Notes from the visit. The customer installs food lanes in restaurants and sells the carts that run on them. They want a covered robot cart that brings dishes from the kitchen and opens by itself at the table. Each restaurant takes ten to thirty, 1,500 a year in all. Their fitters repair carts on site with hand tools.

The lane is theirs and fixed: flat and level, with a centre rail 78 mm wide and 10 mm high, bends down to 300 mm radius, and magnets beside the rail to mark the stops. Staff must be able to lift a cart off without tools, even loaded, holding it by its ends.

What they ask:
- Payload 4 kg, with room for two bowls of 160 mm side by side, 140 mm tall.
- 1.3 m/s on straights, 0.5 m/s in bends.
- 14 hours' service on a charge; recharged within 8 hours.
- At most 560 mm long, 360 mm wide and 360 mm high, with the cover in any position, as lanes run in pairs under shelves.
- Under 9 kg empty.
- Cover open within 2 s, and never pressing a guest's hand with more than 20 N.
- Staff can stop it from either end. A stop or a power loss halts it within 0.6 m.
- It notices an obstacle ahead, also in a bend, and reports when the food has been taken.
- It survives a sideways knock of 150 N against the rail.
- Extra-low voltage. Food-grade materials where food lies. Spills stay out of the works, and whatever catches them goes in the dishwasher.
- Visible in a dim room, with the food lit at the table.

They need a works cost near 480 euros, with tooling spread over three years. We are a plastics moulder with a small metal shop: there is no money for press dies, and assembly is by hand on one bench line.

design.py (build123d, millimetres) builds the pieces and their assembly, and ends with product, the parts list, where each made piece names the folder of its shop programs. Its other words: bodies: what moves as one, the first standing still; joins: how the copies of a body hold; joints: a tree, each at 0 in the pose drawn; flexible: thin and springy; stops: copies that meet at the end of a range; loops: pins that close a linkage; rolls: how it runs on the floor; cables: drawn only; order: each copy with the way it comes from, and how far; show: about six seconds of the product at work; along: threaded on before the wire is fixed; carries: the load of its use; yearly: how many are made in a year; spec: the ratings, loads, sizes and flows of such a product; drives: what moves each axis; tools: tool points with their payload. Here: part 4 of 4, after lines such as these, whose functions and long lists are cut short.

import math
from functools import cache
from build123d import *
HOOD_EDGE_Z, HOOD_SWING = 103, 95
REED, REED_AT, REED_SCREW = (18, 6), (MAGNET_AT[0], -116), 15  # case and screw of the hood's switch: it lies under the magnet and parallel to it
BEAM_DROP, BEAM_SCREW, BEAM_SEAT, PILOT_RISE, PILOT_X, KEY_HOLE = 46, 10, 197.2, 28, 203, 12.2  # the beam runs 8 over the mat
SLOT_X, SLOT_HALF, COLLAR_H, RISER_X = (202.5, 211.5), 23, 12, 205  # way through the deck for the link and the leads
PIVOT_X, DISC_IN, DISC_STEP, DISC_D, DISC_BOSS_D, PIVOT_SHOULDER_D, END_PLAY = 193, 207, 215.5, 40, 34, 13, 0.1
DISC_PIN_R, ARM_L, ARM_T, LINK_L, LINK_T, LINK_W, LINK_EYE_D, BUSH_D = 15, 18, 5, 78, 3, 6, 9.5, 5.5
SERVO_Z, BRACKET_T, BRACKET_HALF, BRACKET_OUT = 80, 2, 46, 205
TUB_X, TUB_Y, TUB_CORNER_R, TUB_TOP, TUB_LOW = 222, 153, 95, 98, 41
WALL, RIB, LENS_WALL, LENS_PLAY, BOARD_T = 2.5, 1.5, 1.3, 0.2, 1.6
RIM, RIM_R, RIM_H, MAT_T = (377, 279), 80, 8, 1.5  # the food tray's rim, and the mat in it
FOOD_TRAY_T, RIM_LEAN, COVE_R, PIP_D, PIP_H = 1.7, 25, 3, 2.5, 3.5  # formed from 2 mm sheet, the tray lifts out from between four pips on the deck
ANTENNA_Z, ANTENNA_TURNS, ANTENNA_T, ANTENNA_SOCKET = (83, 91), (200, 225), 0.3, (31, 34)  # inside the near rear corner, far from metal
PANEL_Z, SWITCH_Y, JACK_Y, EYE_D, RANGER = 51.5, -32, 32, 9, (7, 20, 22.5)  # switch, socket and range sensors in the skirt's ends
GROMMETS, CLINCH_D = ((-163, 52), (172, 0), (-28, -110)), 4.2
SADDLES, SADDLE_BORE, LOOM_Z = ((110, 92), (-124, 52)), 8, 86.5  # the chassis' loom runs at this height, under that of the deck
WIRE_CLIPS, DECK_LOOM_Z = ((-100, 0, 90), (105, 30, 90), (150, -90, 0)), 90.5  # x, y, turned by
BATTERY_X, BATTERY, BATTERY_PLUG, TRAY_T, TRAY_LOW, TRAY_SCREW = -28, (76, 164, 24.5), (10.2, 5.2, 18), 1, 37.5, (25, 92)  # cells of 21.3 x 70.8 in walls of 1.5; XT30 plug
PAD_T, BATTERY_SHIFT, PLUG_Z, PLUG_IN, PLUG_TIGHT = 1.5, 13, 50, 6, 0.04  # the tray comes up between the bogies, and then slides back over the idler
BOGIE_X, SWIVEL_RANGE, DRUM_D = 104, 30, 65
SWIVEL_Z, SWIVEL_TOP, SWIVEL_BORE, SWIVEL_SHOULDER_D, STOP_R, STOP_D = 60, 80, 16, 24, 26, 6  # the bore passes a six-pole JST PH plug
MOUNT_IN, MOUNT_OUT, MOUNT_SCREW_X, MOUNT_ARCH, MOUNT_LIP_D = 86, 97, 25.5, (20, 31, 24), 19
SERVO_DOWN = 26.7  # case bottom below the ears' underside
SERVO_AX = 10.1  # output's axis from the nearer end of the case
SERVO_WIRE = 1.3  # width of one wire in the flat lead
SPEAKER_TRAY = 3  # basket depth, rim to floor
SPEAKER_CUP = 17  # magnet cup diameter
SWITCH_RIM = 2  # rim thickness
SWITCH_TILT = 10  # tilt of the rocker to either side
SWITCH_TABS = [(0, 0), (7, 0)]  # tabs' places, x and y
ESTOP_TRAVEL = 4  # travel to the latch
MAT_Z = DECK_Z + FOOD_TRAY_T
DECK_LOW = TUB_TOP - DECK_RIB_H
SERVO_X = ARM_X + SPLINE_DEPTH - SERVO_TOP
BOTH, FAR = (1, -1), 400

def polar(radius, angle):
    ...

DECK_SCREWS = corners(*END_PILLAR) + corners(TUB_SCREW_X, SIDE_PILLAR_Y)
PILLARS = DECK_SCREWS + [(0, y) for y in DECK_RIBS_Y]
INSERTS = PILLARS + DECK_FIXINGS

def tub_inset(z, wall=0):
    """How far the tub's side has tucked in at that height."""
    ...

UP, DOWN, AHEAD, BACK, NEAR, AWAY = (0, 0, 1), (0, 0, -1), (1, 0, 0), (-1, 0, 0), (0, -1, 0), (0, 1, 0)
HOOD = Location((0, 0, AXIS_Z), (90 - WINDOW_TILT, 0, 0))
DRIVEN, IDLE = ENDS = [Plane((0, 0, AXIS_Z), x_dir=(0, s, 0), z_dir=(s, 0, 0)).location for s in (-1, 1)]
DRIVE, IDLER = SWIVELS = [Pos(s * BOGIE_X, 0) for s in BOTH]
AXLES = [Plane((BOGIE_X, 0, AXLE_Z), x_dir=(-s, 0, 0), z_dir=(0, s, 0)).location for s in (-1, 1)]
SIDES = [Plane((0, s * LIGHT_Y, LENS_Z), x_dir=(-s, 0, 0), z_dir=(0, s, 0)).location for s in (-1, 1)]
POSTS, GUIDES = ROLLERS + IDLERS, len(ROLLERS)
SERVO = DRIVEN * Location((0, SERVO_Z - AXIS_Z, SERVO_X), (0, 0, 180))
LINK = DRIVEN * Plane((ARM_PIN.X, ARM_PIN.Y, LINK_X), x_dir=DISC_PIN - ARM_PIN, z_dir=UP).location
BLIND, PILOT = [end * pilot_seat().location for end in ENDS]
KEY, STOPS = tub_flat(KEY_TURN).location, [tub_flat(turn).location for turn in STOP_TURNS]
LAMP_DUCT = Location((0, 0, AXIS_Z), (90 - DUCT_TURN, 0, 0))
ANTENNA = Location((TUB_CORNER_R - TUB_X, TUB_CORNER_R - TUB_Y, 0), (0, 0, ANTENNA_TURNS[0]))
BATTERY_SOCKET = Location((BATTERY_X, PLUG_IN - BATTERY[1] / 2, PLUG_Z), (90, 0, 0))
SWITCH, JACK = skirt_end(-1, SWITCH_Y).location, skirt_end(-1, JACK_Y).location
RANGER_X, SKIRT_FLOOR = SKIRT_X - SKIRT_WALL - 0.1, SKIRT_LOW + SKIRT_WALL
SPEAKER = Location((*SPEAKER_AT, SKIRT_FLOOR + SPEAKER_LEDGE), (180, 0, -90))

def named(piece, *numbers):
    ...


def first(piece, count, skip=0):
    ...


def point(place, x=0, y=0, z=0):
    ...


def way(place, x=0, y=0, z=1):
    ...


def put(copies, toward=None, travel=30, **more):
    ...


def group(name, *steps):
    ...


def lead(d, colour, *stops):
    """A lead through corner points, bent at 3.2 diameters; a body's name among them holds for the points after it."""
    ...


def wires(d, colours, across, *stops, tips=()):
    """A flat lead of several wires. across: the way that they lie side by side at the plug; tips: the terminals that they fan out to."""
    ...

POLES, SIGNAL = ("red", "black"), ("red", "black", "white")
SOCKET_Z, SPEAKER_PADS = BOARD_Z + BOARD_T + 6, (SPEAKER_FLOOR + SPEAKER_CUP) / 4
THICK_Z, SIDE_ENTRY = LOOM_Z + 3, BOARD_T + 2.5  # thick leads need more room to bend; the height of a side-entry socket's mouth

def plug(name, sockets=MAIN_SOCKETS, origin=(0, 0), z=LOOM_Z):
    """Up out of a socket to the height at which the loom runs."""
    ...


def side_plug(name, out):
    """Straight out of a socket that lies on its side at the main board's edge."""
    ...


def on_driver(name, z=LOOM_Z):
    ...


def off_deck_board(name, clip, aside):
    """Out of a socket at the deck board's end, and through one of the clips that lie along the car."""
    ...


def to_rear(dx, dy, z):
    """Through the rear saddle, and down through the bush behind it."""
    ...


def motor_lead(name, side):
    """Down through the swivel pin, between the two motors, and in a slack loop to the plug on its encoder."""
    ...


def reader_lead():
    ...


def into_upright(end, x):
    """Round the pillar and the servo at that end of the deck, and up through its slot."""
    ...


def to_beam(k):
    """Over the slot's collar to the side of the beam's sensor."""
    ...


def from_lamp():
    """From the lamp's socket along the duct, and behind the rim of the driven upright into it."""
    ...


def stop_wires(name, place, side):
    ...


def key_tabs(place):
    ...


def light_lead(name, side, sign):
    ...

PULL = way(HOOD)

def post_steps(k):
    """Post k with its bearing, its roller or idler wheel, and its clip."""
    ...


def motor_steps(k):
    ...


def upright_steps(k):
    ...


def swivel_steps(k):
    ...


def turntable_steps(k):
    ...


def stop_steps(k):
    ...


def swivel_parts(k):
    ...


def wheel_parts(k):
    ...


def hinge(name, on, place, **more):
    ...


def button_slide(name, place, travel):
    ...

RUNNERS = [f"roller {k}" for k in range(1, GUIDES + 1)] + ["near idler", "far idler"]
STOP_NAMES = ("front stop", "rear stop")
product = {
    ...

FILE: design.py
    "bodies": {
        "frame": ["Chassis-1"],
        "hood": ["Hood frame-1", "Hood panel-1", "Window surround-1", "Centre pane-1", "Link pin-2", "Hood magnet-1", "Magnet lid-1"] + first("Side pane", 2) + first("End cap", 2) + first("Hood bolt", 4) + first("Pivot disc", 2),
        "crank": ["Servo output-1", "Swing arm-1", "Arm screw-1", "Link pin-1"],
        "link": ["Link-1"] + first("Link bush", 2),
        "drive bogie": ["Bogie plate-1", "Front guard-1", "Rear guard-1", "Marker reader-1"] + swivel_parts(1) + [copy for piece, count in (
            ("Turntable screw", 4), ("Motor mount", 2), ("Mount screw", 4), ("Mount nut", 4), ("Gear motor", 2), ("Motor screw", 8), ("Axle bearing outer", 2), ("Guard nut", 8), ("Guard screw", 8), ("Reader screw", 2),
            ("Long post", 4), ("Post screw", 4), ("Post bearing inner", 4), ("Post clip", 4)) for copy in first(piece, count)],
        "idler bogie": ["Idler frame-1", "Idler drum-1"] + swivel_parts(2) + first("Drum screw", 4) + first("Short post", 8) + [copy for piece in ("Post screw", "Post bearing inner", "Post clip") for copy in first(piece, 8, 4)],
        "near wheel": wheel_parts(1), "far wheel": wheel_parts(2),
        **{name: [f"Post bearing outer-{k}"] + ([f"Guide roller-{k}"] if k <= GUIDES else [f"Idler {part}-{k - GUIDES}" for part in ("wheel", "tyre", "ring")]) for k, name in enumerate(RUNNERS, 1)},
        "send key": ["Send key button-1"], "main switch": ["Main switch rocker-1"], **{name: named("Stop button head", k) for k, name in enumerate(STOP_NAMES, 1)},
    },
    "joins": [
        ["Hood panel-1", "Hood frame-1", "glue"], ["Window surround-1", "Hood panel-1", "glue"], *[[copy, "Window surround-1", "glue"] for copy in ["Centre pane-1"] + first("Side pane", 2)],
        # The lamp's box and duct are sealed all round with food-grade silicone, which a knife parts for service
        ["Sign pane-1", "Lamp housing-1", "glue"], ["Lamp duct-1", "Fixed hood-1", "glue"], ["Magnet lid-1", "Hood frame-1", "weld"], ["Antenna-1", "Tub-1", "glue"],
        ["Lamp diffuser-1", "Lamp housing-1", "glue"], ["Speaker gasket-1", "Skirt-1", "glue"], *[[copy, "Chassis-1", "glue"] for copy in first("Battery pad", 2)],
        *[[copy, "Deck-1", "glue"] for copy in first("Hood stop", 4) + first("Wire clip", 3)], ["Food tray-1", "Deck-1", "rests"], ["Mat-1", "Food tray-1", "rests"], ["Main switch body-1", "Skirt-1", "snap"],
        *[["Sealant-1", copy, "glue"] for copy in ["Deck-1", "Fixed hood-1"] + first("Upright", 2)],
        ["Blind grommet-1", "Upright-1", "snap"], *[[copy, "Chassis-1", "snap"] for copy in first("Cable bush", 3) + first("Wire saddle", 2)],
        ["Deck socket-1", "Main board-1", "solder"], ["Deck plug-1", "Deck board-1", "solder"], ["Battery plug-1", "Battery-1", "press"], ["Pilot lamp lens-1", "Pilot lamp body-1", "press"],
        *[[copy, "Deck-1", "press"] for copy in first("Deck insert", len(INSERTS))],  # knurled, and melted in with a hot tip
        # Nuts and posts in sheet are self-clinching: the sheet flows into an undercut of their shank
        *[[copy, "Chassis-1", "press"] for copy in first("Tray nut", 4) + first("Tub nut", 4) + first("Board post", 8)],
        *[[copy, "Bogie plate-1", "press"] for copy in first("Mount nut", 4)],
        *[[f"Guard nut-{k}", "Front guard-1" if k <= 4 else "Rear guard-1", "press"] for k in range(1, 9)], *[[copy, "Link-1", "press"] for copy in first("Link bush", 2)],
        *[[f"Swivel bearing outer-{k}", f"Swivel housing-{(k + 1) // 2}", "press"] for k in range(1, 5)],
        *[[f"{a}-{k}", f"{b}-{k}", how] for k in (1, 2) for a, b, how in (
            ("Pivot bush", "Upright", "press"), ("Swivel pin", "Turntable", "press"), ("Stop dowel", "Turntable", "press"), ("Swivel clip", "Swivel pin", "snap"),
            ("Axle bearing outer", "Motor mount", "press"), ("Drive tyre", "Drive wheel", "overmould"), ("Idler tyre", "Idler wheel", "overmould"))],
        *[[f"Post bearing outer-{k}", f"Guide roller-{k}", "snap"] for k in range(1, GUIDES + 1)],  # the seat behind the bead is tight too
        *[join for k in (1, 2) for join in ([f"Post bearing outer-{k + GUIDES}", f"Idler wheel-{k}", "press"], [f"Idler ring-{k}", f"Idler wheel-{k}", "snap"])],
    ],
    "joints": [
        hinge("hood", "frame", DRIVEN * Pos(Z=PIVOT_X), range=[0, HOOD_SWING]), hinge("crank", "frame", SERVO), hinge("link", "crank", LINK),
        *[hinge(name, "frame", swivel * Pos(Z=SWIVEL_Z), range=[-SWIVEL_RANGE, SWIVEL_RANGE]) for name, swivel in zip(("drive bogie", "idler bogie"), SWIVELS)],
        *[hinge(name, "drive bogie", axle * Pos(Z=MOUNT_OUT), axis=list(AWAY)) for name, axle in zip(("near wheel", "far wheel"), AXLES)],
        *[hinge(name, "drive bogie" if k < 4 else "idler bogie", place, axis=list(UP if k < GUIDES else AWAY)) for k, (name, place) in enumerate(zip(RUNNERS, POSTS))],
        button_slide("send key", KEY, 1.5), *[button_slide(name, place, ESTOP_TRAVEL) for name, place in zip(STOP_NAMES, STOPS)],
        hinge("main switch", "frame", SWITCH * Pos(Z=SWITCH_RIM / 2), axis=way(SWITCH, 0, 1, 0), range=[0, 2 * SWITCH_TILT]),
    ],
    "loops": [{"between": ["link", "hood"], "at": point(LINK, LINK_L), "axis": list(BACK)}],
    "stops": [{"joint": name, "at": s * SWIVEL_RANGE, "between": [f"Stop dowel-{k}", "Chassis-1"]} for k, name in enumerate(("drive bogie", "idler bogie"), 1) for s in BOTH],
    # Wheels: 2490 degrees a second are 1.3 m/s; bends of 300 radius are taken at 0.5 m/s, from which the car stops in 45 mm.
    "drives": [
        {"joint": "hood", "by": ["Servo case-1", "Servo output-1"], "rated": 0.77, "peak": 2.25, "speed": 65},
        *[{"joint": name, "by": [f"Gear motor-{k}", f"Motor shaft-{k}"], "rated": 0.22, "peak": 0.5, "speed": 2490} for k, name in enumerate(("near wheel", "far wheel"), 1)],
    ],
    "tools": [{"on": "Mat-1", "at": [0, 0, MAT_Z + MAT_T], "payload_kg": 4}],
    # The guide rollers straddle a rail that belongs to the lane; on a flat floor they stand still
    "rolls": {"along": list(AHEAD), "wheels": [["near wheel", "Drive tyre-1"], ["far wheel", "Drive tyre-2"], ["near idler", "Idler tyre-1"], ["far idler", "Idler tyre-2"]]},
    "carries": [{"on": ["Mat-1"], "newtons": 40}],
    # Rails. Pack 25.2 V (21 to 29.4), 3.3 A at most, through its own protection, fuse F1 (4 A) and the 10 A main switch.
    #   Stop: the two latching buttons lie in series in the 5 V to relay K1's coil, to the gate drive of Q5 and to the enable of the servo's converter U3, so either cuts every drive.
    #     The processor reads the chain through diode D4, which can't pass it a high level, and waits for a new start.
    #   Motors: pack voltage through the soft-start transistor Q5 and K1, two cut-offs in series, to the driver board, two DRV8871 limited to 1.25 A each; one six-core lead (AWG 26) a motor carries its winding and its 3.3 V Hall encoder.
    #     K1 closes dry, and Q5 then charges the driver's capacitors with under 2 A. The processor reads that rail back at each start and stop, and so finds a welded contact or a shorted transistor.
    #     At rest K1 lays the motors' rail on a resistor of 6.8 ohm, which brakes the loaded car in about 0.5 m. Q2 and Q3 keep K1 at rest while the hood's reed switch is open or the charger is plugged in.
    #   Servo: 7.4 V, 3 A from U3 through the resettable fuse F2 (2 A); a one-wire bus sets it and reads its angle, current and heat. It never runs together with the wheels.
    #     Its torque limit for shutting follows the hood's angle. From 95 to 60 degrees it lifts the hood's weight toward the dead centre at 49, which asks 0.63 N m and friction: 0.9 N m. Below 60: 0.5 N m.
    #   5 V, 2.8 A at most from U2: light boards, lamp and pilot lamp (switched by Q4), both range sensors, food beam, marker reader, relay coil, the speaker's amplifier and U4.
    #   3.3 V, 0.5 A from U4: processor with Wi-Fi and its foil antenna, encoders, send key, hood switch (the magnet gives 5 mT along the reed with the hood shut, and 0.5 mT at 8 degrees).
    #   Charging: 29.4 V, 1.2 A from the outside charger, through the socket, diode D1 and the fuse to the pack.
    # All that rides on the deck is plugged into the deck board on the bench; the chassis' loom and the tub's are plugged in before the deck goes on, the battery last, from below.
    # Two-pole plugs are keyed by series: latching JST XA for the stop buttons and the hood switch, ZH for the send key, PH for speaker, lamps and beam emitter.
    # Grey and black single leads are sheaths with several cores. The plugs in the boards' sockets are left out
    "cables": [
        *wires(1.8, POLES, BACK, *side_plug("battery", NEAR), (*GROMMETS[2], SOCKET_Z), (*GROMMETS[2], PLUG_Z), point(BATTERY_SOCKET, z=BATTERY_PLUG[2])),
        *wires(1.6, ("red", "red"), AWAY, *side_plug("switch", BACK), *to_rear(-0.8, 1.9, PANEL_Z + 3), (GROMMETS[0][0], SWITCH_Y + 3, PANEL_Z + 3), point(SWITCH, z=-19),
               tips=[point(SWITCH, x, y, -19) for x, y in SWITCH_TABS]),
        *wires(1.4, POLES, AWAY, *plug("charger"), *to_rear(-0.8, -1.7, PANEL_Z), (GROMMETS[0][0] - 6, JACK_Y, PANEL_Z), point(JACK, z=-13)),
        lead(2, "grey", *plug("rear ranger"), *to_rear(1.5, -1.4, PANEL_Z - 4), (GROMMETS[0][0] + 1.5, 0, PANEL_Z - 4), (RANGER[0] - RANGER_X, 0, PANEL_Z - 4)),
        *wires(1.1, POLES, AWAY, *plug("speaker"), *to_rear(1.6, 1.4, PANEL_Z + 3), point(SPEAKER, 0, -SPEAKER_PADS, SKIRT_FLOOR - PANEL_Z - 2),
               point(SPEAKER, 0, -SPEAKER_PADS, -SPEAKER_TRAY - 1.3), tips=[point(SPEAKER, s * SPEAKER_CUP * 0.1, -SPEAKER_PADS, -SPEAKER_TRAY - 1.3) for s in BOTH]),
        lead(2, "grey", *plug("front ranger"), (BOGIE_X, 17, LOOM_Z), (*GROMMETS[1], LOOM_Z), (*GROMMETS[1], PANEL_Z), (RANGER_X - RANGER[0], 0, PANEL_Z)),
        *wires(1.6, POLES, AHEAD, *plug("driver power"), *on_driver("power")[::-1]),
        lead(3, "grey", *plug("driver signals", z=THICK_Z), (60, -100, THICK_Z), *on_driver("signals", THICK_Z)[::-1]),
        motor_lead("near motor", -1), motor_lead("far motor", 1), reader_lead(),
        # Tub
        light_lead("near lights", SIDES[0], -1), light_lead("far lights", SIDES[1], 1), *stop_wires("front stop", STOPS[0], 1), *stop_wires("rear stop", STOPS[1], -1),
        *wires(1.1, ("white", "black"), AHEAD, *plug("send key"), *[(x, SADDLES[0][1] - 1.3, LOOM_Z) for x in (72, 130)], point(KEY, z=-36), point(KEY, z=-22), tips=key_tabs(KEY)),
        lead(1.13, "black", (*ANTENNA_SOCKET, SOCKET_Z - 3), (*ANTENNA_SOCKET, LOOM_Z), (-20, 28, LOOM_Z), (-100, -50, LOOM_Z), (-170, -92, LOOM_Z),
             point(ANTENNA, *polar(TUB_CORNER_R - tub_inset(LOOM_Z, WALL + ANTENNA_T), 12), LOOM_Z)),
        # Deck
        *wires(SERVO_WIRE, ("brown", "red", "orange"), AWAY, *off_deck_board("servo", 0, 3), (-145, 28, SERVO_Z + 4), (SERVO_DOWN - 4 - SERVO_X, 28, SERVO_Z), point(SERVO, SERVO_AX, 0, 4 - SERVO_DOWN)),
        *wires(1, ("orange", "orange"), way(LAMP_DUCT), *from_lamp(), *[*off_deck_board("lamp", 0, -3.8), *into_upright(DRIVEN, 17)][::-1]),
        *wires(1.1, POLES, AWAY, *off_deck_board("beam emitter", 0, -1), *to_beam(0)),
        *wires(1.1, SIGNAL, AWAY, *off_deck_board("beam receiver", 1, -2), *to_beam(1)),
        *wires(1.1, ("orange", "orange"), AWAY, *off_deck_board("pilot lamp", 1, 2), *into_upright(IDLE, 17), point(IDLE, 17, PILOT_RISE - 10, RISER_X), point(PILOT, z=-22), tips=key_tabs(PILOT)),
        *wires(1.1, ("white", "black"), AWAY, *off_deck_board("hood switch", 2, None), (80, -20, DECK_LOOM_Z), *[(WIRE_CLIPS[2][0], y, DECK_LOOM_Z) for y in (-70, -105)],
               *[(x, REED_AT[1] - REED_SCREW, DECK_LOW + 2) for x in (WIRE_CLIPS[2][0], REED_AT[0] - REED[0] / 2)]),
    ],
    "order": [
        put("Chassis-1"), put(first("Tray nut", 4) + first("Tub nut", 4), UP, 10), put(first("Board post", 8), DOWN, 15), put(first("Cable bush", 3) + first("Wire saddle", 2), UP, 12), put(first("Battery pad", 2), DOWN, 10),
        *swivel_steps(1), *swivel_steps(2),
        group("skirt", put("Skirt-1"), put(first("Range sensor", 2), UP), put([f"Speaker {part}-1" for part in ("basket", "cone", "gasket", "terminals")], UP), put(["Main switch body-1", "Main switch rocker-1"], way(SWITCH)),
              put("Charge socket-1", way(JACK), 20), put("Socket nut-1", path=[way(JACK, z=-14), [0, 0, 30]])),
        put("@skirt", DOWN, 40), put(first("Skirt screw", 6), UP, 15),
        group("drive bogie", *turntable_steps(1), group("plate", put("Bogie plate-1"), put(first("Mount nut", 4), UP, 10)), put("@plate", DOWN, 10), put(first("Turntable screw", 4), DOWN, 15),
              *[step for k in range(1, 5) for step in post_steps(k)], *motor_steps(1), *motor_steps(2),
              group("front guard", put("Front guard-1"), put(named("Guard nut", 1, 2), AWAY, 10), put(named("Guard nut", 3, 4), NEAR, 10), put("Marker reader-1", BACK, 60), put(first("Reader screw", 2), AHEAD, 12)),
              group("rear guard", put("Rear guard-1"), put(named("Guard nut", 5, 6), AWAY, 10), put(named("Guard nut", 7, 8), NEAR, 10)),
              put("@front guard", AHEAD), put("@rear guard", BACK), put(named("Guard screw", 1, 2, 5, 6), NEAR), put(named("Guard screw", 3, 4, 7, 8), AWAY)),
        put("@drive bogie", DOWN, 70),
        group("idler bogie", *turntable_steps(2), put("Idler drum-1", DOWN, 10), put("Idler frame-1", DOWN, 10), put(first("Drum screw", 4), DOWN, 40),
              *[step for k in range(len(POSTS), 4, -1) for step in post_steps(k)]),
        put("@idler bogie", DOWN, 70), put(first("Swivel clip", 2), UP, 15),
        group("main board", put("Main board-1"), put("Deck socket-1", UP, 10)), put("@main board", UP), put("Driver board-1", UP), put(first("Board screw", 8), UP, 15),
        group("tub", put("Tub-1"), put(first("Lens", 5), AWAY, 25), put(first("Lens", 5, 5), NEAR, 25), put(first("Light board", 2), UP), put("Antenna-1", (1, 1, 1), 20)),
        put("@tub", DOWN, 110), put(first("Tub screw", 4), DOWN, 35), *stop_steps(1), *stop_steps(2),
        put(["Send key body-1", "Send key button-1"], way(KEY), 30), put("Send key nut-1", path=[way(KEY, z=-22), [0, 0, 40]]),
        group("arch", put("Fixed hood-1"), put("Lamp housing-1", NEAR, 50), put("Lamp board-1", NEAR, 40), put(first("Lamp screw", 2), NEAR, 40), put("Lamp diffuser-1", DOWN, 10), put("Sign pane-1", NEAR, 10),
              put("Lamp duct-1", DOWN, 30), *upright_steps(1), *upright_steps(2)),
        group("servo", put("Servo bracket-1"), put(["Servo case-1", "Servo output-1"], BACK, 45), put(first("Nut bar", 2), AHEAD, 40), put(first("Servo screw", 4), BACK, 25),
              put("Swing arm-1", BACK, 10), put("Arm screw-1", BACK, 10)),
        group("deck", put("Deck-1"), put(first("Deck insert", len(INSERTS)), DOWN, 10), put(first("Deck pillar", len(PILLARS)), DOWN, 12), put(first("Hood stop", 4), UP, 10),
              group("deck board", put("Deck board-1"), put("Deck plug-1", DOWN, 10)), put("@deck board", DOWN, 10), put(first("Deck board screw", 2), DOWN, 10),
              put(["Hood switch-1"] + first("Wire clip", 3), DOWN, 15), put("Switch screw-1", DOWN, 10),
              put("@arch", UP, 40), put(first("Foot screw", 2), DOWN, 20), put("@servo", DOWN, 45), put(first("Bracket screw", 2), DOWN, 35), put("Link pin-1", path=[[-8, 0, 0], [0, 0, -30]]),
              put("Sealant-1", in_place="poured")),
        put("@deck", UP, 50), put(first("Deck screw", len(DECK_SCREWS)), DOWN, 70),
        group("battery", put("Battery tray-1"), put("Battery-1", UP)), put("@battery", path=[[0, 0, -2], [BATTERY_SHIFT, 0, 0], [0, 0, -70]]), put(first("Tray screw", 4), DOWN, 35),
        put("Battery plug-1", path=[[0, -PLUG_IN - 2, 0], [0, 0, -60]]),
        group("tray", put("Food tray-1"), put("Mat-1", UP, 15)), put("@tray", path=[[0, 0, PIP_H + 2], [0, -320, 0]]),
        group("window", put("Window surround-1"), put(["Centre pane-1"] + first("Side pane", 2), way(HOOD, z=-1))),
        group("hood", put("Hood frame-1"), put("Hood magnet-1", way(HOOD, z=-1), 10), put("Magnet lid-1", way(HOOD, z=-1), 10), put("Hood panel-1", PULL, 100), put("@window", PULL, 40)), put("@hood", PULL, 220),
        put("End cap-1", BACK), put("End cap-2", AHEAD), put(named("Hood bolt", 1, 2), BACK), put(named("Hood bolt", 3, 4), AHEAD),
    ],
    "show": [
        {"move": {"drive bogie": 15, "idler bogie": -15}, "seconds": 0.6}, {"move": {"drive bogie": 0, "idler bogie": 0}, "seconds": 0.6},
        {"move": {"roll": 350}, "seconds": 1.4}, {"light": True, "move": {"hood": HOOD_SWING}, "seconds": 1.5}, {"light": True, "seconds": 0.7},
        {"move": {"hood": 0}, "seconds": 1.5}, {"move": {"roll": 0}, "seconds": 1.4},
    ],
    "spec": {
        "size": [502, 319, 321], "volts": 25.2, "run_hours": 14,
        "grams": 8000,
        "loads": [
            *[{"joint": name, "newton_metres": 11} for name in ("drive bogie", "idler bogie")],  # a hand twists a bogie against its stop
            *[{"on": copy, "newtons": 60, "way": list(UP)} for copy in first("End cap", 2)],  # the loaded car is carried by its ends
            {"on": "Guide roller-1", "newtons": 150, "way": list(AWAY)},  # a knock on the rail
        ],
    },
}
